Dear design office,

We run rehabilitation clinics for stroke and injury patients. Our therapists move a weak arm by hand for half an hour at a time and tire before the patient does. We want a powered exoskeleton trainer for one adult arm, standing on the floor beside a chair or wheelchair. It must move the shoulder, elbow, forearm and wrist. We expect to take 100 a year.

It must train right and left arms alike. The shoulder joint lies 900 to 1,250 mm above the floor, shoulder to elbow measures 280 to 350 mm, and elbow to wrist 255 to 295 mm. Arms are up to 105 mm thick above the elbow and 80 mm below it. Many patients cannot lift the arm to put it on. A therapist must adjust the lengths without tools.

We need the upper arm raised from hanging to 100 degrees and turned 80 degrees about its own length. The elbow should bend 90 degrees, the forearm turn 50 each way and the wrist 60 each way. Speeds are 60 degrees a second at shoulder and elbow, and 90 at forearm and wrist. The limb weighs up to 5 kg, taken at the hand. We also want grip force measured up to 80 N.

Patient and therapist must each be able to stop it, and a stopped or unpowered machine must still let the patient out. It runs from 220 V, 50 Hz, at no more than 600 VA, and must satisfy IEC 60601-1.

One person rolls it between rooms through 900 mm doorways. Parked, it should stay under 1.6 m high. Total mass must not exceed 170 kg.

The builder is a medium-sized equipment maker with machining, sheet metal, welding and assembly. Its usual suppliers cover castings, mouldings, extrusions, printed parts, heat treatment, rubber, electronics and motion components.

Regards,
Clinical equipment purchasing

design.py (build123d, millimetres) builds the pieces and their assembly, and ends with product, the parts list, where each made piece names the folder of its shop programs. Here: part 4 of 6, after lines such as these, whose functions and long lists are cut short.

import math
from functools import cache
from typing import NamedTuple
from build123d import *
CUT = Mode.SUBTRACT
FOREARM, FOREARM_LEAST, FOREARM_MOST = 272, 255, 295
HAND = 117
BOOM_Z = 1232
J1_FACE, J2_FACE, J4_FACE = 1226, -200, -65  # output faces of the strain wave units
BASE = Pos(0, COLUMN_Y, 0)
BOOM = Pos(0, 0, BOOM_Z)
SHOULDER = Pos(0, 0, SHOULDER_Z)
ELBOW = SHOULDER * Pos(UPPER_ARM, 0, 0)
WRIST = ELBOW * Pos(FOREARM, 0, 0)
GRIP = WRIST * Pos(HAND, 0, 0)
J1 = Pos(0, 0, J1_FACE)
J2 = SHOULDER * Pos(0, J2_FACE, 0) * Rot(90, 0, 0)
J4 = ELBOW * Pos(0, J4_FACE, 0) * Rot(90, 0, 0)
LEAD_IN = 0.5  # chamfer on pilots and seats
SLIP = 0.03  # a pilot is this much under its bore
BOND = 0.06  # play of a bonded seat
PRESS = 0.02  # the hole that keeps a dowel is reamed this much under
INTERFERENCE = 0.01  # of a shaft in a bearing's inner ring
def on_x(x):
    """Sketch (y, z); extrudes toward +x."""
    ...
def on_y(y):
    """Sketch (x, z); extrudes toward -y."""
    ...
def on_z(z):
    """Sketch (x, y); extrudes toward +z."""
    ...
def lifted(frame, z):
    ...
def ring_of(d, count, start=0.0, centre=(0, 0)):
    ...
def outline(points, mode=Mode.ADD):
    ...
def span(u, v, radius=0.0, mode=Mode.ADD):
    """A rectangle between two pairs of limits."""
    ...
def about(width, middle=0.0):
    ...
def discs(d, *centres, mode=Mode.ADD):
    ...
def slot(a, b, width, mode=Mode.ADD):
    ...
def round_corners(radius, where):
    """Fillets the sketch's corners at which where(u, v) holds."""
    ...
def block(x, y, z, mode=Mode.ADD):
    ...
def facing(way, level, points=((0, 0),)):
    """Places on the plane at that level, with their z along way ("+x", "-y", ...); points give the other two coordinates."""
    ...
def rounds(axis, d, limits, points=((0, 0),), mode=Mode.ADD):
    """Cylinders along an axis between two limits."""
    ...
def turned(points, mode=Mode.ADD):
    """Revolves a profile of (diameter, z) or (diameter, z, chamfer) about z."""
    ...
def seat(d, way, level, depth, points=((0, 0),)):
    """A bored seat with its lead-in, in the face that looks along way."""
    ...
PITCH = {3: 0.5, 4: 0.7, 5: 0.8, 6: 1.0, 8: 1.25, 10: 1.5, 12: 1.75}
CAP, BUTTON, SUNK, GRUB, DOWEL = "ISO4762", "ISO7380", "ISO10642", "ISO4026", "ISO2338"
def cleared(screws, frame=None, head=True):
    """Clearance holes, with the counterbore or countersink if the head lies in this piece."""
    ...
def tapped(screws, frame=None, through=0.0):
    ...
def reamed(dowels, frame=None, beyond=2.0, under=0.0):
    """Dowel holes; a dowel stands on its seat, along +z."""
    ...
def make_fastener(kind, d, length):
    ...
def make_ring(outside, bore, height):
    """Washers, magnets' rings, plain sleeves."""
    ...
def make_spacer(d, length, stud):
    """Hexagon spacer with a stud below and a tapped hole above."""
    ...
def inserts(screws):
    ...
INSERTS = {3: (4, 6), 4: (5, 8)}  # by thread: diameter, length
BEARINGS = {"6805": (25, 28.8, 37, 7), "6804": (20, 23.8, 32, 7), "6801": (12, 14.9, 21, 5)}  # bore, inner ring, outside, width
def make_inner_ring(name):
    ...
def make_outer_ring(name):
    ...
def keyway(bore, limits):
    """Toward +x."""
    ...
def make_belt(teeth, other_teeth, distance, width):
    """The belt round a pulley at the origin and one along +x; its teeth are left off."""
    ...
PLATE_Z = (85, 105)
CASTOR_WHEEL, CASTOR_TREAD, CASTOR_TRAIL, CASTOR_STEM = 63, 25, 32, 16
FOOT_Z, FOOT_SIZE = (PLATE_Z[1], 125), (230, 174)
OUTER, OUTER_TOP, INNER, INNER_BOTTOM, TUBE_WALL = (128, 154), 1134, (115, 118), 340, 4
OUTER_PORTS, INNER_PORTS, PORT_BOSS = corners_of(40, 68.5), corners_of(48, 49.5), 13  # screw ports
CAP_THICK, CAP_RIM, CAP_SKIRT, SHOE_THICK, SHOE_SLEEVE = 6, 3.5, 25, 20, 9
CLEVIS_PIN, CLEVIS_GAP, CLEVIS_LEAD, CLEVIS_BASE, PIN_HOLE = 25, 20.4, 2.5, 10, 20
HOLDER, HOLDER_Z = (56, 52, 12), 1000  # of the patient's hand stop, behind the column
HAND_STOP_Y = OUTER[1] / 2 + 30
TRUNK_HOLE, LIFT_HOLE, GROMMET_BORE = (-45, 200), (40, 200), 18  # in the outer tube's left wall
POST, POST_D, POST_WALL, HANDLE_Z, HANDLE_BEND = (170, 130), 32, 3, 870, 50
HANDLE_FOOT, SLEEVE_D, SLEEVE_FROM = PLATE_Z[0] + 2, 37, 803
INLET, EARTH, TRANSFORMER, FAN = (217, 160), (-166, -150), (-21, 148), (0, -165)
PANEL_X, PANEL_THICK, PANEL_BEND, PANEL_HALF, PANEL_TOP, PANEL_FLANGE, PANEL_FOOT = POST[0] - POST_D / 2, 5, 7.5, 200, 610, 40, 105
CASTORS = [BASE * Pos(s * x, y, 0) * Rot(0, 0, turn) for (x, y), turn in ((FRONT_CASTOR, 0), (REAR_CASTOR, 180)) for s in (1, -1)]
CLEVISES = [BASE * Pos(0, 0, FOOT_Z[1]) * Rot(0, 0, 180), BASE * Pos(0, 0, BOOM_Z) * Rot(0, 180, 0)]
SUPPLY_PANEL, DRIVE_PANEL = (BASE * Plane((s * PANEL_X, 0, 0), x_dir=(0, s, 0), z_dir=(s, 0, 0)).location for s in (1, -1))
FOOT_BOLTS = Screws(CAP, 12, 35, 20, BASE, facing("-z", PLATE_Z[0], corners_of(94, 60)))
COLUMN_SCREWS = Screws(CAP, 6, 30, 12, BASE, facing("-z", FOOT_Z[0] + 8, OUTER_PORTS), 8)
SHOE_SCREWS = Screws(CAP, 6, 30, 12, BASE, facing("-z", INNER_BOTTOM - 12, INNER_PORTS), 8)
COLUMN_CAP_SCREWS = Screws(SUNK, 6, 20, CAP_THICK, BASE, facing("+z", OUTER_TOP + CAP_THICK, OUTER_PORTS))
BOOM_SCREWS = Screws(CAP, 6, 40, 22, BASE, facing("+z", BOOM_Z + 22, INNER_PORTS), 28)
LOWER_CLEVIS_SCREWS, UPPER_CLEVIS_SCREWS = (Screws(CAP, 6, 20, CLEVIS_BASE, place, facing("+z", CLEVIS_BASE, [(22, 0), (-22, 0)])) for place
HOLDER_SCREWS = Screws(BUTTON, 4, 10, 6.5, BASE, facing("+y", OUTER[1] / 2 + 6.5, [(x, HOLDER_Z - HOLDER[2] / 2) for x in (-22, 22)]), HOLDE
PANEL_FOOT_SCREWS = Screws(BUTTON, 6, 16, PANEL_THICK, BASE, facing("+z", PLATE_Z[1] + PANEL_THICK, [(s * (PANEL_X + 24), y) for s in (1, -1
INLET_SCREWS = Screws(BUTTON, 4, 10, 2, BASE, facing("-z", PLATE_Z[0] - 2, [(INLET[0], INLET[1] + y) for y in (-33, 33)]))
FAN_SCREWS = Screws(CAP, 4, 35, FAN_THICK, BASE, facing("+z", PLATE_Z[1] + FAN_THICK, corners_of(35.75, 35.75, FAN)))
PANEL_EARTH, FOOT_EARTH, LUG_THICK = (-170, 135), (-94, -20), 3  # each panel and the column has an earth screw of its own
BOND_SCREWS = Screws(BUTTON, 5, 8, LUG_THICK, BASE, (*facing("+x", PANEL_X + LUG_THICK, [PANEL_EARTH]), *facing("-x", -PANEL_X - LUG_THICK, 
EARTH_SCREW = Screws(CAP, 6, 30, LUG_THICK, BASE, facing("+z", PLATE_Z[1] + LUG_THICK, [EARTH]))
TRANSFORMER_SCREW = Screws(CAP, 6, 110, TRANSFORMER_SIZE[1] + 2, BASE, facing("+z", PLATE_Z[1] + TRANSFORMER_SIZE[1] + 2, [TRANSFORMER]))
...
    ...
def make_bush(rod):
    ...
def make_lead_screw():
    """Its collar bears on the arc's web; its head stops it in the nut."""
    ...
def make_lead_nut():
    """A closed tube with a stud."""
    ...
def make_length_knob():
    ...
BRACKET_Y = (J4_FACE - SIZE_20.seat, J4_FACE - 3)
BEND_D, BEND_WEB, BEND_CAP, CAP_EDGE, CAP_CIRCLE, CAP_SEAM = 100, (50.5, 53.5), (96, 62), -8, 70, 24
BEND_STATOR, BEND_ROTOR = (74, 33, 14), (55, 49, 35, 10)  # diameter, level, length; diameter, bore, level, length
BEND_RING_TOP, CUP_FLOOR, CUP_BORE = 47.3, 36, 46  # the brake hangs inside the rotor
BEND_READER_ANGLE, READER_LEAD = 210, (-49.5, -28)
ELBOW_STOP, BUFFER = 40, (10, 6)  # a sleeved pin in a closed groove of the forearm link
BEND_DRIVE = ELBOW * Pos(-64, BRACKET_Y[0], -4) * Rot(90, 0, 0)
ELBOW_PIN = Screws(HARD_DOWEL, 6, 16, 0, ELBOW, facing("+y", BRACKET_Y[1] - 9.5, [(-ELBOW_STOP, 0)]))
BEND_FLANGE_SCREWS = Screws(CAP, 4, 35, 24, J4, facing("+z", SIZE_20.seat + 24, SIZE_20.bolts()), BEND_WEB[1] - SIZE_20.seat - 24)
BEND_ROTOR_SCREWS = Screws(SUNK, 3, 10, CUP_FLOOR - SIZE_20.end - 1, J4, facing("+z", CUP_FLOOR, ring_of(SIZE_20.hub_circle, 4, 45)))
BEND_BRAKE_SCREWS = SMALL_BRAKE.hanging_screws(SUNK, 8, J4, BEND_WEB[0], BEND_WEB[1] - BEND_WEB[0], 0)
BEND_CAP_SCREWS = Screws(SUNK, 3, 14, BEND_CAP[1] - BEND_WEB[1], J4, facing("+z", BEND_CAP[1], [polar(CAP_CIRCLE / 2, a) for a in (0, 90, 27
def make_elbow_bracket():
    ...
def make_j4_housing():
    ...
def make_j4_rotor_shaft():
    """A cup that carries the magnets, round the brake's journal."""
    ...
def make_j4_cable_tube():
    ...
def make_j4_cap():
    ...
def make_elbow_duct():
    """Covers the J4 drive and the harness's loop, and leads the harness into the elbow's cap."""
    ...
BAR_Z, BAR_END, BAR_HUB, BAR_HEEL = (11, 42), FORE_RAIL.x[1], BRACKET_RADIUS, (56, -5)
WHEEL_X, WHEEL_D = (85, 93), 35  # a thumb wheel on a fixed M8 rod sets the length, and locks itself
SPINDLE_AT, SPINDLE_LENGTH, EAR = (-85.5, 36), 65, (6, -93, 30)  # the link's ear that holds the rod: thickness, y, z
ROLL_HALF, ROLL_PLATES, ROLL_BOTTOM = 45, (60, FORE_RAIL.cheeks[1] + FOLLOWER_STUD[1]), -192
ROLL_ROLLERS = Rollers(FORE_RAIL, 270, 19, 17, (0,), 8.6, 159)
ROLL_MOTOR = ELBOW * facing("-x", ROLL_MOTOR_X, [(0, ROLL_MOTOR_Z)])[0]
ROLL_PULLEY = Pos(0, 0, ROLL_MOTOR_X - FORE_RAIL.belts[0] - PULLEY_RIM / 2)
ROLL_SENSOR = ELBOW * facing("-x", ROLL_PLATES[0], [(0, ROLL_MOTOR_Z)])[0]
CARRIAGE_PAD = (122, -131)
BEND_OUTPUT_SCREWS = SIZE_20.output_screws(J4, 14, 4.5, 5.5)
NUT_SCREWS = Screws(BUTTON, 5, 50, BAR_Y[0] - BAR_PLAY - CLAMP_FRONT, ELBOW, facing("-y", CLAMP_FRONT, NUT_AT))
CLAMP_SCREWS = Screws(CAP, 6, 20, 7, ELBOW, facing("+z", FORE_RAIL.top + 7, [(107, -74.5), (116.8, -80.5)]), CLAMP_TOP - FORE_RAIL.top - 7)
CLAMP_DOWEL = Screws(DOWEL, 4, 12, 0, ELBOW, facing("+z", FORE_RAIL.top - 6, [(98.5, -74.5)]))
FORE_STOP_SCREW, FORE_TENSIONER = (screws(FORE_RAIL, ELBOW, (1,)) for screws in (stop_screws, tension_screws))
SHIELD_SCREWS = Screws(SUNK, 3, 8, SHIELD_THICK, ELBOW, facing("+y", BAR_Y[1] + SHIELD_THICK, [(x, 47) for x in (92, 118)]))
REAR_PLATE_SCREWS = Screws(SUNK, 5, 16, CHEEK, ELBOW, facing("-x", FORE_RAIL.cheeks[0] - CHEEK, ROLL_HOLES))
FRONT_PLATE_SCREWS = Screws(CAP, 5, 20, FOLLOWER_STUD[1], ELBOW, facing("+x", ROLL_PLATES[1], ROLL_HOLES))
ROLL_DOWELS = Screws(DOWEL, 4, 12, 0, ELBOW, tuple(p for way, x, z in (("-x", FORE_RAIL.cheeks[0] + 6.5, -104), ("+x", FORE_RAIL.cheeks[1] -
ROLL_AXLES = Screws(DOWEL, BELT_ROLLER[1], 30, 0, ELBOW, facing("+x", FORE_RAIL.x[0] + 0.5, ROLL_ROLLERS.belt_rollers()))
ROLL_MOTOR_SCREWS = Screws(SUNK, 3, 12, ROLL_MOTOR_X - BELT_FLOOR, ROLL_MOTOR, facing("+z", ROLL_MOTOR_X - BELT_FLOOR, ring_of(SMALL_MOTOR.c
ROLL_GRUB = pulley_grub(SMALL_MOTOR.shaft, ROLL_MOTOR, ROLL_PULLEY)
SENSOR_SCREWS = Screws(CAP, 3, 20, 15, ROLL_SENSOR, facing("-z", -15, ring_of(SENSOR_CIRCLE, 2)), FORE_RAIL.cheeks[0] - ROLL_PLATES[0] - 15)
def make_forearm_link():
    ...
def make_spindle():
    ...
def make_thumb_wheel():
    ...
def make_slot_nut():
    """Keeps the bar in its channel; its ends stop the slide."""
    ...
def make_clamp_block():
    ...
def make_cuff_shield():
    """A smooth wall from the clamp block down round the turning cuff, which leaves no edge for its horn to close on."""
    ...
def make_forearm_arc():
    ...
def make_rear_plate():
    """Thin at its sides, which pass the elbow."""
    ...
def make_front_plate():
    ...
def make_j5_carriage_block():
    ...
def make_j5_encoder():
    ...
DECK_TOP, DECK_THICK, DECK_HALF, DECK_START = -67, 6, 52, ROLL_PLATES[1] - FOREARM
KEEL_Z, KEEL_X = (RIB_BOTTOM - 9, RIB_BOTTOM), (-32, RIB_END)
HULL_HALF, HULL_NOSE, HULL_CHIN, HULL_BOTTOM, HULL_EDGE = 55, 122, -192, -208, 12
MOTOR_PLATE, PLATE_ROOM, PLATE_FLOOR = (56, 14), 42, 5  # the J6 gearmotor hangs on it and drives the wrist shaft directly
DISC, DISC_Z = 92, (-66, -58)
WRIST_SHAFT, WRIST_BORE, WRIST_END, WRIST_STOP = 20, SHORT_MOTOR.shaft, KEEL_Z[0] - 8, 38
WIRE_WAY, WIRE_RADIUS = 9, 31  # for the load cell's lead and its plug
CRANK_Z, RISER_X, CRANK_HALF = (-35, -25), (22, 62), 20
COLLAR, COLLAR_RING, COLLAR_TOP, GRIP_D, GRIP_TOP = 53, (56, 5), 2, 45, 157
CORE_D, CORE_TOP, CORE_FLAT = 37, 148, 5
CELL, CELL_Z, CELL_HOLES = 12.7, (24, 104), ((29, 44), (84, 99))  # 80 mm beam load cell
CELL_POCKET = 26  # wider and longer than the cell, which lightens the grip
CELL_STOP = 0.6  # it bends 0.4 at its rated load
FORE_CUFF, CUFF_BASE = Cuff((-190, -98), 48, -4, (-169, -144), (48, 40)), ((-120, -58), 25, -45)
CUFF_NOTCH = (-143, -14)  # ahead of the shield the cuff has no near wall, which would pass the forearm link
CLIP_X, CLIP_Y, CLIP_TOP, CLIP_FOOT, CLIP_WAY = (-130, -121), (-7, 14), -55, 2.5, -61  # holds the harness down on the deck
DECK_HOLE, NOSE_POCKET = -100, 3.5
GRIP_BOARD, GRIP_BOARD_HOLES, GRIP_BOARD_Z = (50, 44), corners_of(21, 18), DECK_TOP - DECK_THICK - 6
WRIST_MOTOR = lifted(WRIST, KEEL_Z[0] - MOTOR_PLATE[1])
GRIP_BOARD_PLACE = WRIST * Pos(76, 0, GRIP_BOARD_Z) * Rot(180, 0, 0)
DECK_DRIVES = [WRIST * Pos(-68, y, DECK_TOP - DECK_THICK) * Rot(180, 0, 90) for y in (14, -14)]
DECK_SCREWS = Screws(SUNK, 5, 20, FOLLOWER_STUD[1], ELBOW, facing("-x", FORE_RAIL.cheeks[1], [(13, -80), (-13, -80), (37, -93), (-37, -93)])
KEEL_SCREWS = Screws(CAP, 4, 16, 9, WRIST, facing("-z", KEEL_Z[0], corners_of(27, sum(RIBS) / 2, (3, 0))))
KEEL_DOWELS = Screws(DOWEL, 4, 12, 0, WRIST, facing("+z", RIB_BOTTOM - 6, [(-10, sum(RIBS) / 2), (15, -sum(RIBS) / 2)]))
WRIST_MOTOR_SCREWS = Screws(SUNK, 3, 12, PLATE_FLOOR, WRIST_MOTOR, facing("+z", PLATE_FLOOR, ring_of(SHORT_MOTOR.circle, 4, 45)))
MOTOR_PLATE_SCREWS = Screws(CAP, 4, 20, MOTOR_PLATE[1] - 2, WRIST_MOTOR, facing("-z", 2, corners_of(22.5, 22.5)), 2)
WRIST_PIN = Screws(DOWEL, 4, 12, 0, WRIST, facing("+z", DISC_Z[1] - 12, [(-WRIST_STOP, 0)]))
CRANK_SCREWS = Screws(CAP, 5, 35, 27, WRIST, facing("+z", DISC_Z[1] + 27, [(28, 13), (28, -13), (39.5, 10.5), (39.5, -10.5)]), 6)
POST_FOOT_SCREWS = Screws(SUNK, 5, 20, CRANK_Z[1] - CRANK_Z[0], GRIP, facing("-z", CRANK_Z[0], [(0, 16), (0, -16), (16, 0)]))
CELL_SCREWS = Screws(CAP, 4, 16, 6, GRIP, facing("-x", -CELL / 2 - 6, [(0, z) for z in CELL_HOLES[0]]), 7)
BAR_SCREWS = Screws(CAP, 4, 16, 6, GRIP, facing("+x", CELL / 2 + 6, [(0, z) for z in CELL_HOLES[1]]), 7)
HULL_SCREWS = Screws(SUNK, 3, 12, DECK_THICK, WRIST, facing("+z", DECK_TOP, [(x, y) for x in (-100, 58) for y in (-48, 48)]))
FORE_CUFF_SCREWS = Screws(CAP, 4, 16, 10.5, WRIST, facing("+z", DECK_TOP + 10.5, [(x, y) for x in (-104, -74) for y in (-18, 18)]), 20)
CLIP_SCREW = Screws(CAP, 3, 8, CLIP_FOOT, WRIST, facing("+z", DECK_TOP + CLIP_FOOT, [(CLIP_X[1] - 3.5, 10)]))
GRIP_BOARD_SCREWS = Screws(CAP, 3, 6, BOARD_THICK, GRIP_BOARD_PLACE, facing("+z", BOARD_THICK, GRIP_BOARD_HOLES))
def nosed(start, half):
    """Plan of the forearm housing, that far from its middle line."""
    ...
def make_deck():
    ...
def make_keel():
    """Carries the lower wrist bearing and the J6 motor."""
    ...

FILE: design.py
def make_j6_motor_plate():
    """It is tightened last, where the wrist shaft has centred the motor."""
    size, thick = MOTOR_PLATE
    with BuildPart() as plate:
        with BuildSketch():
            span(about(size), about(size), 5)
        extrude(amount=thick)
        rounds("z", PLATE_ROOM, (PLATE_FLOOR, thick), mode=CUT)
        seat(SHORT_MOTOR.pilot, "-z", 0, PLATE_FLOOR)
        cleared(WRIST_MOTOR_SCREWS)
        cleared(MOTOR_PLATE_SCREWS)
    return plate.part


def make_grip_board():
    return bare_board(GRIP_BOARD, GRIP_BOARD_HOLES)


def turned_wrist_shaft():
    relief, race = KEEL_Z[0] + 1.5, BEARINGS["6804"][1] - 0.3
    with BuildPart() as shaft:
        d = WRIST_SHAFT
        turned([(WRIST_BORE, WRIST_END, LEAD_IN), (d, WRIST_END, 0.8), (d, relief - 2), (d - 1.6, relief - 2), (d - 1.6, relief), (d, relief), (d, DECK_TOP - 8), (d + INTERFERENCE, DECK_TOP - 7.5), (d + INTERFERENCE, DECK_TOP),
                (race, DECK_TOP), (race, DISC_Z[0]), (DISC, DISC_Z[0], LEAD_IN), (DISC, DISC_Z[1], 1.5), (WRIST_BORE, DISC_Z[1])])
    return shaft.part


def make_wrist_shaft():
    with BuildPart() as shaft:
        add(turned_wrist_shaft())
        keyway(WRIST_BORE, (WRIST_END, DISC_Z[1]))
        rounds("z", WIRE_WAY, DISC_Z, [(WIRE_RADIUS, 0)], CUT)
        tapped(CRANK_SCREWS, through=DISC_Z[1] - DISC_Z[0])
        reamed(WRIST_PIN, under=PRESS)
    return shaft.part


def make_lock_nut():
    """KM 4 shaft nut."""
    with BuildPart() as nut:
        turned([(WRIST_SHAFT, 0), (23.5, 0), (32, -2), (32, -6), (WRIST_SHAFT, -6)])
        with PolarLocations(16, 4):
            Box(4, 4, 14, mode=CUT)
    return nut.part


def make_crank():
    with BuildPart() as crank:
        with BuildSketch(on_z(CRANK_Z[0])):
            span((RISER_X[0], HAND), about(2 * CRANK_HALF))
            round_corners(6, lambda x, y: x < HAND - 1)
            discs(COLLAR, (HAND, 0))
            round_corners(15, lambda x, y: abs(abs(y) - CRANK_HALF) < 0.01 and x > RISER_X[1])
        extrude(amount=CRANK_Z[1] - CRANK_Z[0])
        with BuildSketch(on_z(DISC_Z[1])):
            span(RISER_X, about(2 * CRANK_HALF), 6)
        extrude(amount=CRANK_Z[0] - DISC_Z[1])
        with BuildSketch(on_z(DISC_Z[1])):  # the tongue closes the shaft's bore
            slot((0, 0), (RISER_X[0] + 10, 0), 15)
            span(RISER_X, about(2 * CRANK_HALF), 6)
            round_corners(4.5, lambda x, y: abs(x - RISER_X[0]) < 0.01 and abs(y) < 8)
        extrude(amount=5)
        with BuildSketch(on_z(DISC_Z[1])):
            slot((WIRE_RADIUS, 0), (HAND, 0), WIRE_WAY)
        extrude(amount=CRANK_Z[0] + 5 - DISC_Z[1], mode=CUT)
        seat(16, "+z", CRANK_Z[1], 2, [(HAND, 0)])
        rounds("z", WIRE_WAY, CRANK_Z, [(HAND, 0)], CUT)
        cleared(CRANK_SCREWS)
        cleared(POST_FOOT_SCREWS, WRIST)
    return crank.part


def turned_grip_post():
    foot, (ring, high) = CRANK_Z[1], COLLAR_RING
    with BuildPart() as post:
        turned([(WIRE_WAY, foot - 1.7), (16 - SLIP, foot - 1.7, 0.3), (16 - SLIP, foot), (ring, foot, LEAD_IN), (ring, foot + high, LEAD_IN), (COLLAR, foot + high), (COLLAR, COLLAR_TOP - 7),
                (GRIP_D + 3, COLLAR_TOP - 3), (GRIP_D + 3, COLLAR_TOP, LEAD_IN), (CORE_D, COLLAR_TOP), (CORE_D, CORE_TOP, 2), (0, CORE_TOP), (0, CELL_Z[0] - 3), (WIRE_WAY, CELL_Z[0] - 3)])
    return post.part


def make_grip_post():
    with BuildPart() as post:
        add(turned_grip_post())
        block((CORE_FLAT, CORE_D), about(CORE_D), (CELL_Z[0] - 10, CORE_TOP - 8), CUT)
        with BuildSketch(on_x(-CELL / 2)):
            span(about(CELL_POCKET), (CELL_Z[0] - 8, CORE_TOP - 12), 4.5)
        extrude(amount=CORE_D, mode=CUT)
        with BuildSketch(on_x(-CELL / 2)):  # the cell's free end bends into this, and lands on its floor when overloaded
            span(about(CELL + 3), (CELL_HOLES[0][1] + 6, CELL_Z[1] + 4), 4.5)
        extrude(amount=-CELL_STOP, mode=CUT)
        cleared(CELL_SCREWS)
        tapped(POST_FOOT_SCREWS)
    return post.part


def make_load_cell():
    with BuildPart() as cell:
        block(about(CELL), about(CELL), CELL_Z)
        rounds("y", 10, about(CELL), [(0, sum(CELL_Z) / 2 + z) for z in (-4, 4)], CUT)
        for screws in (CELL_SCREWS, BAR_SCREWS):
            tapped(screws, through=CELL)
    return cell.part


def make_grip_bar():
    """The fingers press it onto the load cell; at rest the sleeve stands clear of it."""
    with BuildPart() as bar:
        rounds("z", CORE_D - 1, (CELL_Z[0] - 9, CORE_TOP - 9))
        block((-CORE_D, CELL / 2 + 1.5), about(2 * CORE_D), (0, CORE_TOP), CUT)
        block((CELL / 2, CELL / 2 + 2), about(CELL), (CELL_HOLES[1][0] - 6, CELL_Z[1]))
        cleared(BAR_SCREWS)
    return bar.part


def make_grip_sleeve():
    with BuildPart() as sleeve:
        with BuildSketch(Plane.XZ):
            bore = CORE_D + BOND  # it slips on unstretched, and is bonded to the post alone
            outline([(bore / 2, COLLAR_TOP), (GRIP_D / 2, COLLAR_TOP), (GRIP_D / 2, GRIP_TOP - 7, 6), (GRIP_D / 5, GRIP_TOP, 25), (0, GRIP_TOP), (0, CORE_TOP), (bore / 2, CORE_TOP)])
        revolve(axis=Axis.Z)
    return sleeve.part


def hull_body(inset):
    """The forearm housing, that much inside its skin; it runs on past its open rear and top."""
    low, nose, start = HULL_BOTTOM + inset, HULL_NOSE - inset, HULL_CHIN - 20 - inset
    with BuildPart() as hull:
        with BuildSketch(on_z(DECK_TOP + inset)):
            nosed(start, HULL_HALF - inset)
        extrude(amount=low - 10 - DECK_TOP)
        with BuildSketch(on_y(0)):
            outline([(start - 1, DECK_TOP + 10), (start - 1, low), (66 - 0.35 * inset, low + 4, 95 - inset), (nose + 18 - 0.4 * inset, -137), (nose + 18, DECK_TOP + 10)])
        extrude(amount=HULL_HALF + 1, both=True, mode=Mode.INTERSECT)
        chamfer([e for e in edges() if e.bounding_box().max.Z < -130 and e.center().X > start + 1 and abs(e.bounding_box().size.Y - 2 * (HULL_HALF - inset)) + (e.bounding_box().size.X > 10) > 0.5
                 and e.bounding_box().size.X > 0.5], HULL_EDGE - (2 - math.sqrt(2)) * inset)
    return hull.part


def make_forearm_housing():
    under, cheek = DECK_TOP - DECK_THICK, FORE_RAIL.cheeks[1] - FOREARM
    with BuildPart() as hull:
        add(hull_body(0))
        add(hull_body(PRINT_WALL), mode=CUT)
        with BuildSketch(on_y(0)):
            outline([(-300, 0), (cheek, 0), (cheek, -159), (HULL_CHIN + 16, -159), (HULL_CHIN + 13, -182, 30), (HULL_CHIN - 1.5, -197), (HULL_CHIN + 22, HULL_BOTTOM - 1), (-300, HULL_BOTTOM - 1)])
        extrude(amount=HULL_HALF + 1, both=True, mode=CUT)
        for place in HULL_SCREWS.seats:
            x, y = place.position.X, place.position.Y
            with BuildSketch(on_z(under)):
                discs(7.5, (x, y))
                span(about(7.5, x), sorted((y, math.copysign(HULL_HALF - 1, y))))
                discs(INSERTS[3][0] + BOND, (x, y), mode=CUT)
            extrude(amount=-12)
        with BuildSketch(on_x(DECK_START + 6)):  # loops for the hand strap
            for s in (1, -1):
                span(sorted((s * (HULL_HALF - 1), s * (HULL_HALF + 7))), (-161, -109), 3)
                span(sorted((s * HULL_HALF, s * (HULL_HALF + 3.5))), (-154, -116), 0, CUT)
        extrude(amount=4, both=True)
    return hull.part


def cuff_notch():
    block((CUFF_NOTCH[0], 0), (-2 * FORE_CUFF.radius, CUFF_NOTCH[1]), about(4 * FORE_CUFF.radius), CUT)


def make_forearm_cuff():
    """It reaches back through the arc, and keeps the arm off the harness's loop."""
    (start, end), half, top = CUFF_BASE
    with BuildPart() as cuff:
        cuff_shell(FORE_CUFF)
        cuff_notch()
        with BuildSketch(on_z(DECK_TOP)):
            span((start, end), about(2 * half), 6)
        extrude(amount=top - DECK_TOP)
        rounds("x", 2 * FORE_CUFF.radius, (start, end), mode=CUT)
        block((start, DECK_HOLE + 8), about(18), (DECK_TOP, -FORE_CUFF.radius - CUFF_WALL - 1), CUT)  # tunnel for the harness
        cleared(FORE_CUFF_SCREWS)
    return cuff.part


def make_forearm_liner():
    with BuildPart() as liner:
        add(make_liner(FORE_CUFF))
        cuff_notch()
    return liner.part


def make_harness_clip():
    with BuildPart() as clip:
        with BuildSketch(on_x(CLIP_X[0])):
            outline([(CLIP_Y[0], DECK_TOP), (CLIP_Y[1], DECK_TOP), (CLIP_Y[1], DECK_TOP + CLIP_FOOT), (6, DECK_TOP + CLIP_FOOT), (6, CLIP_TOP, 3), (CLIP_Y[0], CLIP_TOP, 3)])
            slot((0, DECK_TOP), (0, CLIP_WAY), 5.6, CUT)
        extrude(amount=CLIP_X[1] - CLIP_X[0])
        cleared(CLIP_SCREW)
    return clip.part


# ================================================================ fasteners by name
FASTENERS = {
    "Foot bolt": FOOT_BOLTS, "Column screw": COLUMN_SCREWS, "Shoe screw": SHOE_SCREWS, "Column cap screw": COLUMN_CAP_SCREWS, "Boom screw": BOOM_SCREWS,
    "Lower clevis screw": LOWER_CLEVIS_SCREWS, "Upper clevis screw": UPPER_CLEVIS_SCREWS, "Panel foot screw": PANEL_FOOT_SCREWS, "Inlet screw": INLET_SCREWS, "Fan screw": FAN_SCREWS,
    "Earth screw": EARTH_SCREW, "Bonding screw": BOND_SCREWS, "Shunt screw": SHUNT.screws(), "Transformer screw": TRANSFORMER_SCREW, "Side panel screw": SIDE_SCREWS, "Rosette screw": ROSETTE_SCREWS, "Post screw": POST_SCREWS,
    "Motor supply screw": MOTOR_SUPPLY.screws(), "Logic supply screw": LOGIC_SUPPLY.screws(), "Battery screw": BATTERY.screws(), "Holder screw": HOLDER_SCREWS, "Controller screw": CONTROLLER.screws(),
    "Lift driver screw": LIFT_DRIVER.screws(), "Socket strip screw": HARNESS_SOCKET.screws(), "Mounting rail screw": RAIL_SCREWS, "Brake board screw": BRAKE_BOARD_SCREWS,
    "Joiner foot screw": JOINER_FOOT_SCREWS, "Seam screw": SEAM_SCREWS,
    "J1 flange screw": SWING_FLANGE_SCREWS, "J1 housing screw": SWING_HOUSING_SCREWS, "J1 shaft screw": SIZE_25.hub_screws(J1), "J1 brake screw": SWING_BRAKE_SCREWS, "J1 cap screw": SWING_CAP_SCREWS, "J1 ring screw": SWING_RING_GRUB,
    "J1 drive screw": drive_screws(SWING_DRIVE), "Lid screw": LID_SCREWS, "Cable hood screw": HOOD_SCREWS,
    "J1 output screw": SWING_OUTPUT_SCREWS, "J1 stop pin": SWING_PIN, "Corner screw": CORNER_SCREWS, "Corner dowel": CORNER_DOWELS, "Arm floor screw": FLOOR_SCREWS,
    "J2 flange screw": FLEX_FLANGE_SCREWS, "J2 motor screw": FLEX_MOTOR_SCREWS, "J2 pulley screw": FLEX_PULLEY_SCREWS, "J2 set screw": FLEX_GRUB, "J2 stop screw": FLEX_STOP_SCREWS, "Belt cover screw": COVER_SCREWS,
    "Hub cap screw": HUB_CAP_SCREWS, "Motor hood screw": MOTOR_HOOD_SCREWS, "J2 drive screw": drive_screws(FLEX_DRIVE), "J2 brake screw": FLEX_BRAKE_SCREWS, "Brake plate screw": BRAKE_PLATE_SCREWS,
    "J2 output screw": FLEX_OUTPUT_SCREWS, "Carriage screw": CARRIAGE_SCREWS, "Rear cheek screw": REAR_CHEEK_SCREWS, "Front cheek screw": FRONT_CHEEK_SCREWS, "Cheek dowel": CHEEK_DOWELS,
    "J3 motor screw": TWIST_MOTOR_SCREWS, "J3 set screw": TWIST_GRUBS, "J3 roller axle": TWIST_AXLES, "Link cover screw": LINK_COVER_SCREWS, "J3 drive screw": drive_screws(TWIST_DRIVE),
    "Arc stop screw": UPPER_STOP_SCREWS, "J3 tension screw": UPPER_TENSIONERS, "Slide block screw": SLIDE_SCREWS, "Slide block dowel": SLIDE_DOWELS, "Upper cuff screw": UPPER_CUFF_SCREWS,
    "Main rod screw": MAIN_ROD.screws(), "Steady rod screw": STEADY_ROD.screws(), "Knob pin": KNOB_PIN, "J4 flange screw": BEND_FLANGE_SCREWS, "J4 shaft screw": BEND_ROTOR_SCREWS, "J4 brake screw": BEND_BRAKE_SCREWS, "J4 cap screw": BEND_CAP_SCREWS,
    "J4 stop pin": ELBOW_PIN, "J4 drive screw": drive_screws(BEND_DRIVE),
    "J4 output screw": BEND_OUTPUT_SCREWS, "Slot nut screw": NUT_SCREWS, "Clamp block screw": CLAMP_SCREWS, "Clamp block dowel": CLAMP_DOWEL, "Forearm stop screw": FORE_STOP_SCREW,
    "J5 tension screw": FORE_TENSIONER, "Shield screw": SHIELD_SCREWS, "Clip screw": CLIP_SCREW,
    "Rear plate screw": REAR_PLATE_SCREWS, "Front plate screw": FRONT_PLATE_SCREWS, "Plate dowel": ROLL_DOWELS, "J5 roller axle": ROLL_AXLES, "J5 motor screw": ROLL_MOTOR_SCREWS, "J5 set screw": ROLL_GRUB,
    "J5 encoder screw": SENSOR_SCREWS, "Deck screw": DECK_SCREWS, "Keel screw": KEEL_SCREWS, "Keel dowel": KEEL_DOWELS, "J5 drive screw": drive_screws(DECK_DRIVES[0]), "J6 drive screw": drive_screws(DECK_DRIVES[1]),
    "J6 motor screw": WRIST_MOTOR_SCREWS, "Motor plate screw": MOTOR_PLATE_SCREWS, "J6 stop pin": WRIST_PIN, "Crank screw": CRANK_SCREWS,
    "Grip post screw": POST_FOOT_SCREWS, "Load cell screw": CELL_SCREWS, "Grip bar screw": BAR_SCREWS, "Housing screw": HULL_SCREWS, "Forearm cuff screw": FORE_CUFF_SCREWS, "Grip board screw": GRIP_BOARD_SCREWS,
}
CARRIAGES = ((SHOULDER, TWIST_ROLLERS), (ELBOW, ROLL_ROLLERS))
SIDE_FOLLOWERS, RIM_FOLLOWERS, ECCENTRICS, GUARDS = ([frame * p for frame, rollers in CARRIAGES for p in places(rollers)] for places in (Rollers.followers, Rollers.on_block, Rollers.eccentrics, Rollers.guards))
BELT_ROLLERS = [frame * p for frame, rollers in CARRIAGES for x in rollers.rail.belts for p in facing("+x", x - BELT_ROLLER[2] / 2, rollers.belt_rollers())]
LONG_SPACER, SHORT_SPACER = CABINET_X - SHELL_WALL - PANEL_X, SIDE_X - SIDE_WALL - CABINET_X


def fitted(name):
    screws = FASTENERS[name]
    return [screws.frame * s * make_fastener(screws.kind, screws.d, screws.length) for s in screws.seats]


if __name__ == "__main__":
    assembly = Compound(children=[
        BASE * make_base_plate(),  # Base plate-1
        *[place * make_castor_mount() for place in CASTORS],  # Castor mount
        *[place * make_castor_fork() for place in CASTORS],  # Castor fork

        *[place * Pos(0, -CASTOR_TRAIL, CASTOR_WHEEL / 2) * Rot(0, 90, 0) * make_castor_wheel() for place in CASTORS],  # Castor wheel
        BASE * make_column_foot(),  # Column foot-1
        BASE * make_outer_tube(),  # Outer tube-1
        BASE * make_inner_tube(),  # Inner tube-1
        BASE * make_guide_shoe(),  # Guide shoe-1
        BASE * facing("-y", INNER[1] / 2, [(0, BOOM_Z - CLEVIS_PIN)])[0] * make_plug(PIN_HOLE + 4, PIN_HOLE, TUBE_WALL + 1),  # Blanking plug-1
        BASE * facing("+y", -OUTER[1] / 2, [(0, FOOT_Z[1] + CLEVIS_PIN)])[0] * make_plug(PIN_HOLE + 4, PIN_HOLE, TUBE_WALL + 1),  # Blanking plug-2
        BASE * make_stop_holder(),  # Stop holder-1
        BASE * Pos(0, HAND_STOP_Y, HOLDER_Z) * make_hand_stop(),  # Hand stop-1
        *[BASE * place * make_ring(SHOE_SLEEVE - 0.1, 6.4, SHOE_SCREWS.grip) for place in facing("-z", INNER_BOTTOM, INNER_PORTS)],  # Shoe sleeve
        BASE * make_column_cap(),  # Column cap-1
        *[BASE * place * make_grommet(TUBE_WALL) for place in facing("+x", -OUTER[0] / 2, [TRUNK_HOLE, LIFT_HOLE])],  # Column grommet
        *[place * make_clevis() for place in CLEVISES],  # Clevis
        *[place * facing("+y", 20, [(0, CLEVIS_PIN)])[0] * make_clevis_pin() for place in CLEVISES],  # Clevis pin
        BASE * make_lift_case(),  # Lift actuator-1
        BASE * make_lift_rod(),  # Lift rod-1
        SUPPLY_PANEL * make_supply_panel(),  # Supply panel-1
        DRIVE_PANEL * make_drive_panel(),  # Drive panel-1
        *[panel * Pos(u, v, -PANEL_THICK) * Rot(180, 0, 0) * make_press_nut() for panel in (SUPPLY_PANEL, DRIVE_PANEL) for u, v in post_holes(panel)],  # Press nut
        *[place * make_grommet(PANEL_THICK) for place in PANEL_GROMMETS],  # Panel grommet
        MOTOR_SUPPLY.frames()[0] * make_unit(MOTOR_SUPPLY.size),  # Motor supply-1
        LOGIC_SUPPLY.frames()[0] * make_unit(LOGIC_SUPPLY.size),  # Logic supply-1
        BATTERY.frames()[0] * make_unit(BATTERY.size),  # Battery unit-1
        CONTROLLER.frames()[0] * make_unit(CONTROLLER.size),  # Controller-1
        LIFT_DRIVER.frames()[0] * make_unit(LIFT_DRIVER.size),  # Lift driver-1
        SHUNT.frames()[0] * make_unit(SHUNT.size),  # Shunt regulator-1
        HARNESS_SOCKET.frames()[0] * make_unit(HARNESS_SOCKET.size),  # Socket strip-1
        SUPPLY_PANEL * Pos(*RAIL_AT) * make_mounting_rail(),  # Mounting rail-1
        SUPPLY_PANEL * Pos(RAIL_UNITS["Safety relay"][0], RAIL_AT[1]) * make_rail_unit("Safety relay"),  # Safety relay-1
        SUPPLY_PANEL * Pos(RAIL_UNITS["Contactor"][0], RAIL_AT[1]) * make_rail_unit("Contactor"),  # Contactor-1
        SUPPLY_PANEL * Pos(RAIL_UNITS["Terminal row"][0], RAIL_AT[1]) * make_rail_unit("Terminal row"),  # Terminal row-1
        BRAKE_BOARD_PLACE * make_brake_board(),  # Brake board-1
        *[BRAKE_BOARD_PLACE * Pos(u, v, -BOARD_RISE) * make_spacer(3, BOARD_RISE, 5) for u, v in BRAKE_BOARD_HOLES],  # Board spacer
        BASE * Pos(*TRANSFORMER, PLATE_Z[1]) * make_transformer(),  # Transformer-1
        BASE * Pos(*FAN, PLATE_Z[1]) * make_fan(),  # Fan-1
        BASE * Pos(*INLET, PLATE_Z[0]) * make_mains_inlet(),  # Mains inlet-1
        BASE * Pos(*EARTH, PLATE_Z[1]) * make_ring(12, 6.4, LUG_THICK),  # Earth lug-1
        *[lifted(BASE * s, -LUG_THICK) * make_ring(10, 5.3, LUG_THICK) for s in BOND_SCREWS.seats],  # Bonding lug
        *[side * make_seam_joiner() for side in SIDES],  # Seam joiner
        BASE * make_right_shell(),  # Right shell-1
        BASE * make_left_shell(),  # Left shell-1
        *[side * place * make_spacer(5, LONG_SPACER, 6) for side in SIDES for place in facing("+x", PANEL_X, SPACERS)],  # Long spacer
        *[side * place * make_spacer(5, SHORT_SPACER, 10) for side in SIDES for place in facing("+x", CABINET_X, SPACERS)],  # Short spacer
        *[side * make_side_panel() for side in SIDES],  # Side panel
        REAR_BUTTONS[0] * make_panel_switch(20, 30),  # Hand stop socket-1
        STOP_BUTTON * make_stop_button(),  # Emergency stop button-1
        REAR_BUTTONS[1] * make_panel_switch(24, 22),  # Mains switch-1
        *[lifted(place, -SHELL_WALL) * make_ring_nut(22) for place in REAR_BUTTONS],  # Switch nut
        BASE * make_push_handle(),  # Push handle-1
        BASE * handle_tube(SLEEVE_FROM, SLEEVE_D, POST_D - 1),  # Handle sleeve-1
        *[BASE * Pos(s * POST[0], POST[1], HANDLE_FOOT) * make_plug(POST_D, POST_D - 2 * POST_WALL, 12) for s in (1, -1)],  # Tube plug
        *[BASE * Pos(s * POST[0], POST[1], ROSETTE_Z) * make_rosette() for s in (1, -1)],  # Rosette
        BOOM * make_boom(),  # Boom-1
        BOOM * make_boom_lid(),  # Boom lid-1
        BOOM * make_cable_hood(),  # Cable hood-1
        *[place * make_servo_drive() for place in (SWING_DRIVE, FLEX_DRIVE, TWIST_DRIVE, BEND_DRIVE, *DECK_DRIVES)],  # Servo drive
        *[place * make_reducer_case(SIZE_25) for place in (J1, J2)],  # Shoulder reducer case
        *[place * make_reducer_output(SIZE_25) for place in (J1, J2)],  # Shoulder reducer output
        *[place * make_reducer_input(SIZE_25) for place in (J1, J2)],  # Shoulder wave generator
        *[place * make_output_ring(SIZE_25) for place in (J1, J2)],  # Shoulder output ring
        *[place * make_output_reader(SIZE_25) for place in (J1, J2)],  # Shoulder output reader
        J1 * make_j1_adapter(),  # J1 adapter-1
        J1 * make_j1_housing(),  # J1 housing-1
        J1 * make_j1_cap(),  # J1 cap-1
        J1 * make_j1_rotor_shaft(),  # J1 rotor shaft-1
        J1 * make_j1_cable_tube(),  # J1 cable tube-1
        lifted(J1, SWING_STATOR[1]) * make_stator(SWING_STATOR[0], SWING_STATOR[2], SWING_ROTOR[0]),  # J1 stator-1
        lifted(J1, SWING_STATOR[1] + 2) * make_ring(*SWING_ROTOR, SWING_STATOR[2] - 3),  # J1 rotor-1
        lifted(J1, SWING_WALL + 1) * make_inner_ring(SWING_BEARING),  # J1 bearing inner ring-1
        lifted(J1, SWING_WALL + 1) * make_outer_ring(SWING_BEARING),  # J1 bearing outer ring-1
        lifted(J1, SWING_BRAKE_AT) * make_brake_body(LARGE_BRAKE, 30),  # J1 brake-1
        lifted(J1, SWING_BRAKE_AT) * make_brake_disc(LARGE_BRAKE),  # J1 brake disc-1
        lifted(J1, SWING_ENCODER_AT) * make_j1_encoder(),  # J1 encoder-1
        lifted(J1, SWING_ENCODER_AT) * make_j1_motor_ring(),  # J1 motor encoder ring-1
        SHOULDER * make_shoulder_arm(),  # Shoulder arm-1
        SHOULDER * make_arm_floor(),  # Arm floor-1
        lifted(SHOULDER, ARM_BOTTOM - FLOOR_THICK) * make_laser(),  # Alignment laser-1
        SHOULDER * make_upright(),  # Upright-1
        SHOULDER * make_belt_cover(),  # Belt cover-1
        HUB_CAP_PLACE * make_hub_cap(),  # Hub cap-1
        SHOULDER * make_motor_hood(),  # Motor hood-1
        SHOULDER * facing("-y", UPRIGHT_Y[0], [(0, GREEN_BUTTON)])[0] * make_green_button(),  # Side change button-1
        SHOULDER * facing("-y", COVER_FRONT, [(0, KNOB)])[0] * make_release_knob(),  # Brake release button-1
        SHOULDER * facing("-y", UPRIGHT_Y[0] + BUTTON_WALL, [(0, GREEN_BUTTON)])[0] * make_ring_nut(22),  # Switch nut-3
        lifted(STOP_BUTTON, -LID_THICK) * make_ring_nut(22),  # Switch nut-4
        SHOULDER * facing("-y", UPRIGHT_Y[0], [(0, KNOB)])[0] * make_ring_nut(16),  # Release button nut-1
        SHOULDER * facing("-y", COVER_FRONT, [(0, ROCKER)])[0] * make_rocker(),  # Laser switch-1
        SHOULDER * make_j2_stop(),  # J2 stop-1
        *[place * make_rubber_pad() for place in FLEX_PADS],  # Rubber pad
        FLEX_MOTOR * make_servo_case(),  # J2 servo motor-1
        FLEX_MOTOR * make_motor_shaft(SERVO_SHAFT, 35, 34, (-100, -20)),  # J2 motor shaft-1
        FLEX_MOTOR * bored_pulley(FLEX_TEETH[1], MOTOR_RIM, SERVO_SHAFT, FLEX_GRUB),  # J2 motor pulley-1
        J2 * make_j2_hub_pulley(),  # J2 hub pulley-1
        *[lifted(J2, J2_FACE - y) * Rot(0, 0, 90) * make_belt(*FLEX_TEETH, FLEX_MOTOR_Z, FLEX_BELT_WIDTH) for y in (FLEX_BELT[1], FLEX_BELT[0] + FLEX_BELT_WIDTH)],  # J2 belt
        J2 * make_j2_cable_tube(),  # J2 cable tube-1
        J2 * make_j2_brake_plate(),  # J2 brake plate-1
        LARGE_BRAKE.hung(J2, FLEX_BRAKE_AT) * make_brake_body(LARGE_BRAKE, 30, True),  # J2 brake-1
        LARGE_BRAKE.hung(J2, FLEX_BRAKE_AT) * make_brake_disc(LARGE_BRAKE),  # J2 brake disc-1
        SHOULDER * make_upper_arm_link(),  # Upper arm link-1
        SHOULDER * make_link_pad(),  # Link pad-1
        SHOULDER * make_link_cover(),  # Link cover-1
        SHOULDER * make_rear_cheek(),  # Rear cheek-1
        SHOULDER * make_front_cheek(),  # Front cheek-1
        SHOULDER * make_j3_carriage_block(),  # J3 carriage block-1
        *[place * make_follower() for place in (*SIDE_FOLLOWERS, *RIM_FOLLOWERS)],  # Cam follower
        *[place * make_follower(True) for place in ECCENTRICS],  # Eccentric follower
        *[follower_nut(place) for place in (*SIDE_FOLLOWERS, *ECCENTRICS)],  # Follower nut
        *[lifted(place, -CROSS_NUT_DEPTH) * make_cross_nut() for place in RIM_FOLLOWERS],  # Cross nut
        *[place * make_belt_roller() for place in BELT_ROLLERS],  # Belt roller
        *[place * make_guard() for place in GUARDS],  # Groove guard
        TWIST_MOTOR * make_gearmotor(LARGE_MOTOR),  # J3 servo gearmotor-1
        TWIST_MOTOR * LARGE_MOTOR.output(),  # J3 motor shaft-1
        *[TWIST_MOTOR * place * make_drive_pulley(LARGE_MOTOR.shaft) for place in TWIST_PULLEYS],  # J3 pulley
        lifted(TWIST_MOTOR, UPPER_RAIL.cheeks[1] - CARRIAGE_X[0]) * make_inner_ring(TWIST_BEARING),  # J3 bearing inner ring-1
        lifted(TWIST_MOTOR, UPPER_RAIL.cheeks[1] - CARRIAGE_X[0]) * make_outer_ring(TWIST_BEARING),  # J3 bearing outer ring-1
        SHOULDER * make_upper_arm_arc(),  # Upper arm arc-1
        *[SHOULDER * Pos(x, 0, 0) * make_arc_belt(UPPER_RAIL) for x in UPPER_RAIL.belts],  # J3 belt
        *[SHOULDER * Pos(x, 0, 0) * make_belt_loop(TWIST_ROLLERS) for x in UPPER_RAIL.belts],  # J3 belt loop
        *[place * make_arc_stop() for place in stop_frames(UPPER_RAIL, SHOULDER, (-1, 1))],  # Arc stop
        SHOULDER * make_upper_arm_cuff(),  # Upper arm cuff-1
        *inserts(UPPER_CUFF_SCREWS),  # Cuff insert
        SHOULDER * make_liner(UPPER_CUFF),  # Upper arm liner-1
        SHOULDER * make_strap(UPPER_CUFF),  # Upper arm strap-1
        SHOULDER * make_slide_block(),  # Slide block-1
        LEAD * make_lead_screw(),  # Length screw-1
        LEAD * make_lead_nut(),  # Length nut-1
        LEAD * make_length_knob(),  # Length knob-1
        SHOULDER * facing("+x", SLIDE_NECK, [(ROD_Y, MAIN_ROD.z)])[0] * make_rod(MAIN_ROD),  # Main rod-1
        SHOULDER * facing("+x", SLIDE_NECK, [(ROD_Y, STEADY_ROD.z)])[0] * make_rod(STEADY_ROD),  # Steady rod-1
        *[ELBOW * place * make_bush(MAIN_ROD) for place in MAIN_ROD.bush_places()],  # Main bush
        *[ELBOW * place * make_bush(STEADY_ROD) for place in STEADY_ROD.bush_places()],  # Steady bush
        ELBOW * make_elbow_bracket(),  # Elbow bracket-1
        ELBOW * facing("+y", BRACKET_Y[1] + 0.5, [(-ELBOW_STOP, 0)])[0] * make_ring(BUFFER[0], ELBOW_PIN.d - 0.3, BUFFER[1]),  # Elbow buffer-1
        J4 * make_reducer_case(SIZE_20),  # Elbow reducer case-1
        J4 * make_reducer_output(SIZE_20),  # Elbow reducer output-1
        J4 * make_reducer_input(SIZE_20),  # Elbow wave generator-1
        J4 * make_j4_housing(),  # J4 housing-1
        J4 * make_j4_cap(),  # J4 cap-1
        J4 * make_j4_rotor_shaft(),  # J4 rotor shaft-1
        J4 * make_j4_cable_tube(),  # J4 cable tube-1
        lifted(J4, BEND_STATOR[1]) * make_stator(BEND_STATOR[0], BEND_STATOR[2], BEND_ROTOR[0], 2),  # J4 stator-1
        lifted(J4, BEND_ROTOR[2]) * make_ring(*BEND_ROTOR[:2], BEND_ROTOR[3]),  # J4 rotor-1
        SMALL_BRAKE.hung(J4, BEND_WEB[0]) * make_brake_body(SMALL_BRAKE, 0, True),  # J4 brake-1
        SMALL_BRAKE.hung(J4, BEND_WEB[0]) * make_brake_disc(SMALL_BRAKE),  # J4 brake disc-1
        lifted(J4, BEND_RING_TOP + 0.6) * make_ring(BEND_ROTOR[0], SMALL_BRAKE.d + 0.2, BEND_WEB[0] - BEND_RING_TOP - 0.6),  # J4 encoder-1
        lifted(J4, sum(BEND_ROTOR[2:])) * make_ring(*BEND_ROTOR[:2], BEND_RING_TOP - sum(BEND_ROTOR[2:])),  # J4 motor encoder ring-1
        J4 * make_output_ring(SIZE_20),  # Elbow output ring-1
        J4 * Rot(0, 0, BEND_READER_ANGLE - 90) * make_output_reader(SIZE_20),  # Elbow output reader-1
        ELBOW * make_elbow_duct(),  # Elbow duct-1
        ELBOW * make_forearm_link(),  # Forearm link-1
        ELBOW * make_slot_nut(),  # Slot nut-1
        ELBOW * make_clamp_block(),  # Clamp block-1
        ELBOW * facing("+x", BAR_END, [SPINDLE_AT])[0] * make_spindle(),  # Length rod-1
        ELBOW * facing("+x", WHEEL_X[0], [SPINDLE_AT])[0] * make_thumb_wheel(),  # Thumb wheel-1
        ELBOW * make_cuff_shield(),  # Cuff shield-1
        ELBOW * make_forearm_arc(),  # Forearm arc-1
        ELBOW * Pos(FORE_RAIL.belts[0], 0, 0) * make_arc_belt(FORE_RAIL),  # J5 belt-1
        ELBOW * Pos(FORE_RAIL.belts[0], 0, 0) * make_belt_loop(ROLL_ROLLERS),  # J5 belt loop-1
        stop_frames(FORE_RAIL, ELBOW, (1,))[0] * make_forearm_stop(),  # Forearm stop-1
        ELBOW * make_rear_plate(),  # Rear plate-1
        ELBOW * make_front_plate(),  # Front plate-1
        ELBOW * make_j5_carriage_block(),  # J5 carriage block-1
        ELBOW * facing("-y", -ROLL_HALF + 1.5, [CARRIAGE_PAD])[0] * make_rubber_pad(),  # Rubber pad-3
        ROLL_MOTOR * make_gearmotor(SMALL_MOTOR),  # Small servo gearmotor-1
        WRIST_MOTOR * make_gearmotor(SHORT_MOTOR),  # J6 servo gearmotor-1
        ROLL_MOTOR * SMALL_MOTOR.output(),  # Small motor shaft-1
        WRIST_MOTOR * SHORT_MOTOR.output(),  # J6 motor shaft-1
        ROLL_MOTOR * ROLL_PULLEY * make_drive_pulley(SMALL_MOTOR.shaft),  # J5 pulley-1
        lifted(ROLL_MOTOR, SMALL_MOTOR.shaft_length) * make_fastener(DOWEL, SMALL_MOTOR.shaft, 2),  # Encoder magnet-1
        ROLL_SENSOR * make_j5_encoder(),  # J5 encoder-1
        WRIST * make_deck(),  # Deck-1
        WRIST * make_keel(),  # Keel-1
        WRIST_MOTOR * make_j6_motor_plate(),  # J6 motor plate-1
        WRIST * make_forearm_housing(),  # Forearm housing-1
        *inserts(HULL_SCREWS),  # Housing insert
        WRIST * make_forearm_cuff(),  # Forearm cuff-1
        WRIST * make_harness_clip(),  # Harness clip-1
        WRIST * make_forearm_liner(),  # Forearm liner-1
        WRIST * make_strap(FORE_CUFF),  # Forearm strap-1
        GRIP_BOARD_PLACE * make_grip_board(),  # Grip board-1
        *[lifted(WRIST, z) * make_inner_ring("6804") for z in (DECK_TOP - BEARINGS["6804"][3], KEEL_Z[0])],  # Wrist bearing inner ring
        *[lifted(WRIST, z) * make_outer_ring("6804") for z in (DECK_TOP - BEARINGS["6804"][3], KEEL_Z[0])],  # Wrist bearing outer ring
        WRIST * make_wrist_shaft(),  # Wrist shaft-1
        lifted(WRIST, KEEL_Z[0]) * make_lock_nut(),  # Wrist lock nut-1
        WRIST * make_crank(),  # Crank-1
        GRIP * make_grip_post(),  # Grip post-1
        GRIP * make_load_cell(),  # Load cell-1
        GRIP * make_grip_bar(),  # Grip bar-1
        GRIP * make_grip_sleeve(),  # Grip sleeve-1
        *fitted("Foot bolt"),  # Foot bolt
        *fitted("Column screw"),  # Column screw
        *fitted("Shoe screw"),  # Shoe screw
        *fitted("Column cap screw"),  # Column cap screw
        *fitted("Boom screw"),  # Boom screw
        *fitted("Lower clevis screw"),  # Lower clevis screw
        *fitted("Upper clevis screw"),  # Upper clevis screw
        *fitted("Panel foot screw"),  # Panel foot screw
        *fitted("Inlet screw"),  # Inlet screw
        *fitted("Fan screw"),  # Fan screw
        *fitted("Earth screw"),  # Earth screw
        *fitted("Bonding screw"),  # Bonding screw
        *fitted("Shunt screw"),  # Shunt screw
        *fitted("Transformer screw"),  # Transformer screw
        *fitted("Side panel screw"),  # Side panel screw
        *fitted("Rosette screw"),  # Rosette screw
        *fitted("Post screw"),  # Post screw
        *fitted("Motor supply screw"),  # Motor supply screw
        *fitted("Logic supply screw"),  # Logic supply screw
        *fitted("Battery screw"),  # Battery screw
        *fitted("Holder screw"),  # Holder screw
        *fitted("Controller screw"),  # Controller screw
        *fitted("Lift driver screw"),  # Lift driver screw
        *fitted("Socket strip screw"),  # Socket strip screw
        *fitted("Mounting rail screw"),  # Mounting rail screw
        *fitted("Brake board screw"),  # Brake board screw
        *fitted("Joiner foot screw"),  # Joiner foot screw
        *fitted("Seam screw"),  # Seam screw
        *fitted("J1 flange screw"),  # J1 flange screw
        *fitted("J1 housing screw"),  # J1 housing screw
        *fitted("J1 shaft screw"),  # J1 shaft screw
        *fitted("J1 brake screw"),  # J1 brake screw
        *fitted("J1 cap screw"),  # J1 cap screw
        *fitted("J1 ring screw"),  # J1 ring screw
        *fitted("J1 drive screw"),  # J1 drive screw
        *fitted("Lid screw"),  # Lid screw
        *fitted("Cable hood screw"),  # Cable hood screw
        *fitted("J1 output screw"),  # J1 output screw
        *fitted("J1 stop pin"),  # J1 stop pin
        *fitted("Corner screw"),  # Corner screw
        *fitted("Corner dowel"),  # Corner dowel
        *fitted("Arm floor screw"),  # Arm floor screw
        *fitted("J2 flange screw"),  # J2 flange screw
        *fitted("J2 motor screw"),  # J2 motor screw
        *fitted("J2 pulley screw"),  # J2 pulley screw
        *fitted("J2 set screw"),  # J2 set screw
        *fitted("J2 stop screw"),  # J2 stop screw
        *fitted("Belt cover screw"),  # Belt cover screw
        *fitted("Hub cap screw"),  # Hub cap screw
        *fitted("Motor hood screw"),  # Motor hood screw
        *fitted("J2 drive screw"),  # J2 drive screw
        *fitted("J2 brake screw"),  # J2 brake screw
        *fitted("Brake plate screw"),  # Brake plate screw
        *fitted("J2 output screw"),  # J2 output screw
        *fitted("Carriage screw"),  # Carriage screw
        *fitted("Rear cheek screw"),  # Rear cheek screw
        *fitted("Front cheek screw"),  # Front cheek screw
        *fitted("Cheek dowel"),  # Cheek dowel
        *fitted("J3 motor screw"),  # J3 motor screw
        *fitted("J3 set screw"),  # J3 set screw
        *fitted("J3 roller axle"),  # J3 roller axle
        *fitted("Link cover screw"),  # Link cover screw
        *fitted("J3 drive screw"),  # J3 drive screw
        *fitted("Arc stop screw"),  # Arc stop screw
        *fitted("J3 tension screw"),  # J3 tension screw
        *fitted("Slide block screw"),  # Slide block screw
        *fitted("Slide block dowel"),  # Slide block dowel
        *fitted("Upper cuff screw"),  # Upper cuff screw
        *fitted("Main rod screw"),  # Main rod screw
        *fitted("Steady rod screw"),  # Steady rod screw
        *fitted("Knob pin"),  # Knob pin
        *fitted("J4 flange screw"),  # J4 flange screw
        *fitted("J4 shaft screw"),  # J4 shaft screw
        *fitted("J4 brake screw"),  # J4 brake screw
        *fitted("J4 cap screw"),  # J4 cap screw
        *fitted("J4 stop pin"),  # J4 stop pin
        *fitted("J4 drive screw"),  # J4 drive screw
        *fitted("J4 output screw"),  # J4 output screw
        *fitted("Slot nut screw"),  # Slot nut screw
        *fitted("Clamp block screw"),  # Clamp block screw
        *fitted("Clamp block dowel"),  # Clamp block dowel
        *fitted("Forearm stop screw"),  # Forearm stop screw
        *fitted("J5 tension screw"),  # J5 tension screw
        *fitted("Shield screw"),  # Shield screw
        *fitted("Clip screw"),  # Clip screw
        *fitted("Rear plate screw"),  # Rear plate screw
        *fitted("Front plate screw"),  # Front plate screw
        *fitted("Plate dowel"),  # Plate dowel
        *fitted("J5 roller axle"),  # J5 roller axle
        *fitted("J5 motor screw"),  # J5 motor screw
        *fitted("J5 set screw"),  # J5 set screw
        *fitted("J5 encoder screw"),  # J5 encoder screw
        *fitted("Deck screw"),  # Deck screw
        *fitted("Keel screw"),  # Keel screw
        *fitted("Keel dowel"),  # Keel dowel
        *fitted("J5 drive screw"),  # J5 drive screw
        *fitted("J6 drive screw"),  # J6 drive screw
        *fitted("J6 motor screw"),  # J6 motor screw
        *fitted("Motor plate screw"),  # Motor plate screw
        *fitted("J6 stop pin"),  # J6 stop pin
        *fitted("Crank screw"),  # Crank screw
        *fitted("Grip post screw"),  # Grip post screw
        *fitted("Load cell screw"),  # Load cell screw
        *fitted("Grip bar screw"),  # Grip bar screw
        *fitted("Housing screw"),  # Housing screw
        *fitted("Forearm cuff screw"),  # Forearm cuff screw
        *fitted("Grip board screw"),  # Grip board screw
    ])

    def each(*names):
        """Copies by name; a fastener's name stands for all its copies."""
        return [c for n in names for c in ([n] if n[-1].isdigit() and "-" in n else [f"{n}-{k + 1}" for k in range(len(FASTENERS[n].seats) if n in FASTENERS else 1)])]

    def numbered(name, numbers):
        return [f"{name}-{k}" for k in numbers]

    def made(material, finish):
        return {"material": material, "finish": finish}

    def thread(d, start, end, male=False, pitch=None):
        return {"male": male, "d": d, "pitch": pitch or PITCH[d], "from": list(start), "to": list(end)}

    def bought(name, finish, grams, threads=(), material="steel", **more):
        return {"bought": name, "finish": finish, "material": material, "grams": grams, **({"threads": list(threads)} if threads else {}), **more}

    def holes(d, points, start, end):
        return [thread(d, (*p, start), (*p, end)) for p in points]

    def spacer(d, length, stud, grams):
        return bought(f"hexagon spacer M{d} x {length:.0f}, male and female", "zinc steel", grams, [thread(d, (0, 0, 0), (0, 0, -stud), True), thread(d, (0, 0, length), (0, 0, length - min(length - 1, 14)))])

    def reducer(r, size, names, grams):
        name = f"strain wave reducer size {size}, 100:1, hollow shaft, sealed, with crossed roller output bearing"
        out = holes(r.output_screw, [(s.position.X, s.position.Y) for s in r.output_screws(J1, 1, 1).seats], 0, OUTPUT_DEPTH)
        hub = holes(3, ring_of(r.hub_circle, 4, 45), r.end + 1, r.end + 1 - HUB_DEPTH)
        return {n: bought(name, "steel", g, t) for n, g, t in zip(names, grams, ((), out, hub))}

    def unit(name, finishes, grams, *parts, threads=()):
        return {part: bought(name, finish, g, threads if part == parts[0] else ()) for part, finish, g in zip(parts, finishes, grams)}

    def brake(joint, b, words, grams, start=None):
        tapped_holes = () if start is None else holes(3, b.holes(-start), 0, BRAKE_THREAD)
        return unit(f"spring-applied brake 24 V {words}", ("blackened steel", "steel"), (grams, 15), f"{joint} brake", f"{joint} brake disc", threads=tapped_holes)

    def output_encoder(name, r):
        return {f"{name} output ring": bought(f"absolute magnetic ring, bore {r.output}", "blackened steel", 15),
                f"{name} output reader": bought(f"read head for a ring of {r.output + 2 * OUTPUT_RING[2]}, 19 bit, BiSS", "green plastic", 2, material="FR4")}

    def insert(d):
        return bought(f"brass insert M{d} x {INSERTS[d][1]}", "brass", {3: 0.3, 4: 0.55}[d], [thread(d, (0, 0, INSERTS[d][1]), (0, 0, 0))], "brass")

    def gearmotor(g, name, case, shaft, grams):
        return {case: bought(name, "blackened steel", grams[0], holes(g.screw, ring_of(g.circle, 4, 45), 0, -MOTOR_THREAD)), shaft: bought(name, "steel", grams[1])}

    def grub_hole(grub, inner, outer):
        level, out = Vector(0, 0, grub.seats[0].position.Z), grub.seats[0].z_axis.direction
        return [thread(grub.d, level + out * outer, level + out * inner)]

    def drive_pulley(bore, grams):
        level = (PULLEY_RIM + PULLEY_LENGTH) / 2
        return bought(f"timing pulley AT3, {PULLEY_TEETH} teeth, for a belt of {ARC_BELT}, bore {bore} with keyway", "aluminium", grams, [thread(3, (0, PULLEY_HUB / 2, level), (0, bore / 2, level))], "aluminium")

    def arc_belt(joint, grams):
        name = f"open toothed belt {ARC_BELT} AT3, polyurethane with steel cords and two crimped ferrules, cut for {joint}"
        return {f"{joint} belt": bought(name, "black rubber", grams[0], material="TPU"), f"{joint} belt loop": bought(name, "black rubber", grams[1], material="TPU")}

    def stop_pin(pin, grams):
        return bought(f"hardened dowel pin ISO 8734 type A, {pin.d} m6 x {pin.length}", "steel", grams)

    def slide_rod(name, rod, grams):
        return {f"{name} rod": bought(f"hardened and ground shaft {rod.d} h6 x {rod.length}", "chrome", grams),
                f"{name} bush": bought(f"self-lubricating polymer plain bush {rod.d} x {rod.d + 2 * BUSH_WALL} x {BUSH_LENGTH}", "dark grey plastic", 1, material="PA6")}

    ALLOY, HARD_ALLOY, SHEET, RACE_STEEL = "aluminium 6061-T6", "aluminium 7075-T6", "aluminium 5052-H32", "case-hardening steel 16MnCr5"
    WHITE, DARK, ANODISED = "#f0f0ee paint", "#38383a plastic", "#58585c hard anodised"
    CASTOR, LIFT = "swivel castor 63 with total brake, stem M12", "linear actuator 24 V 100 W, 2000 N, stroke 400, worm and self-locking lead screw, Hall encoder, end switches"
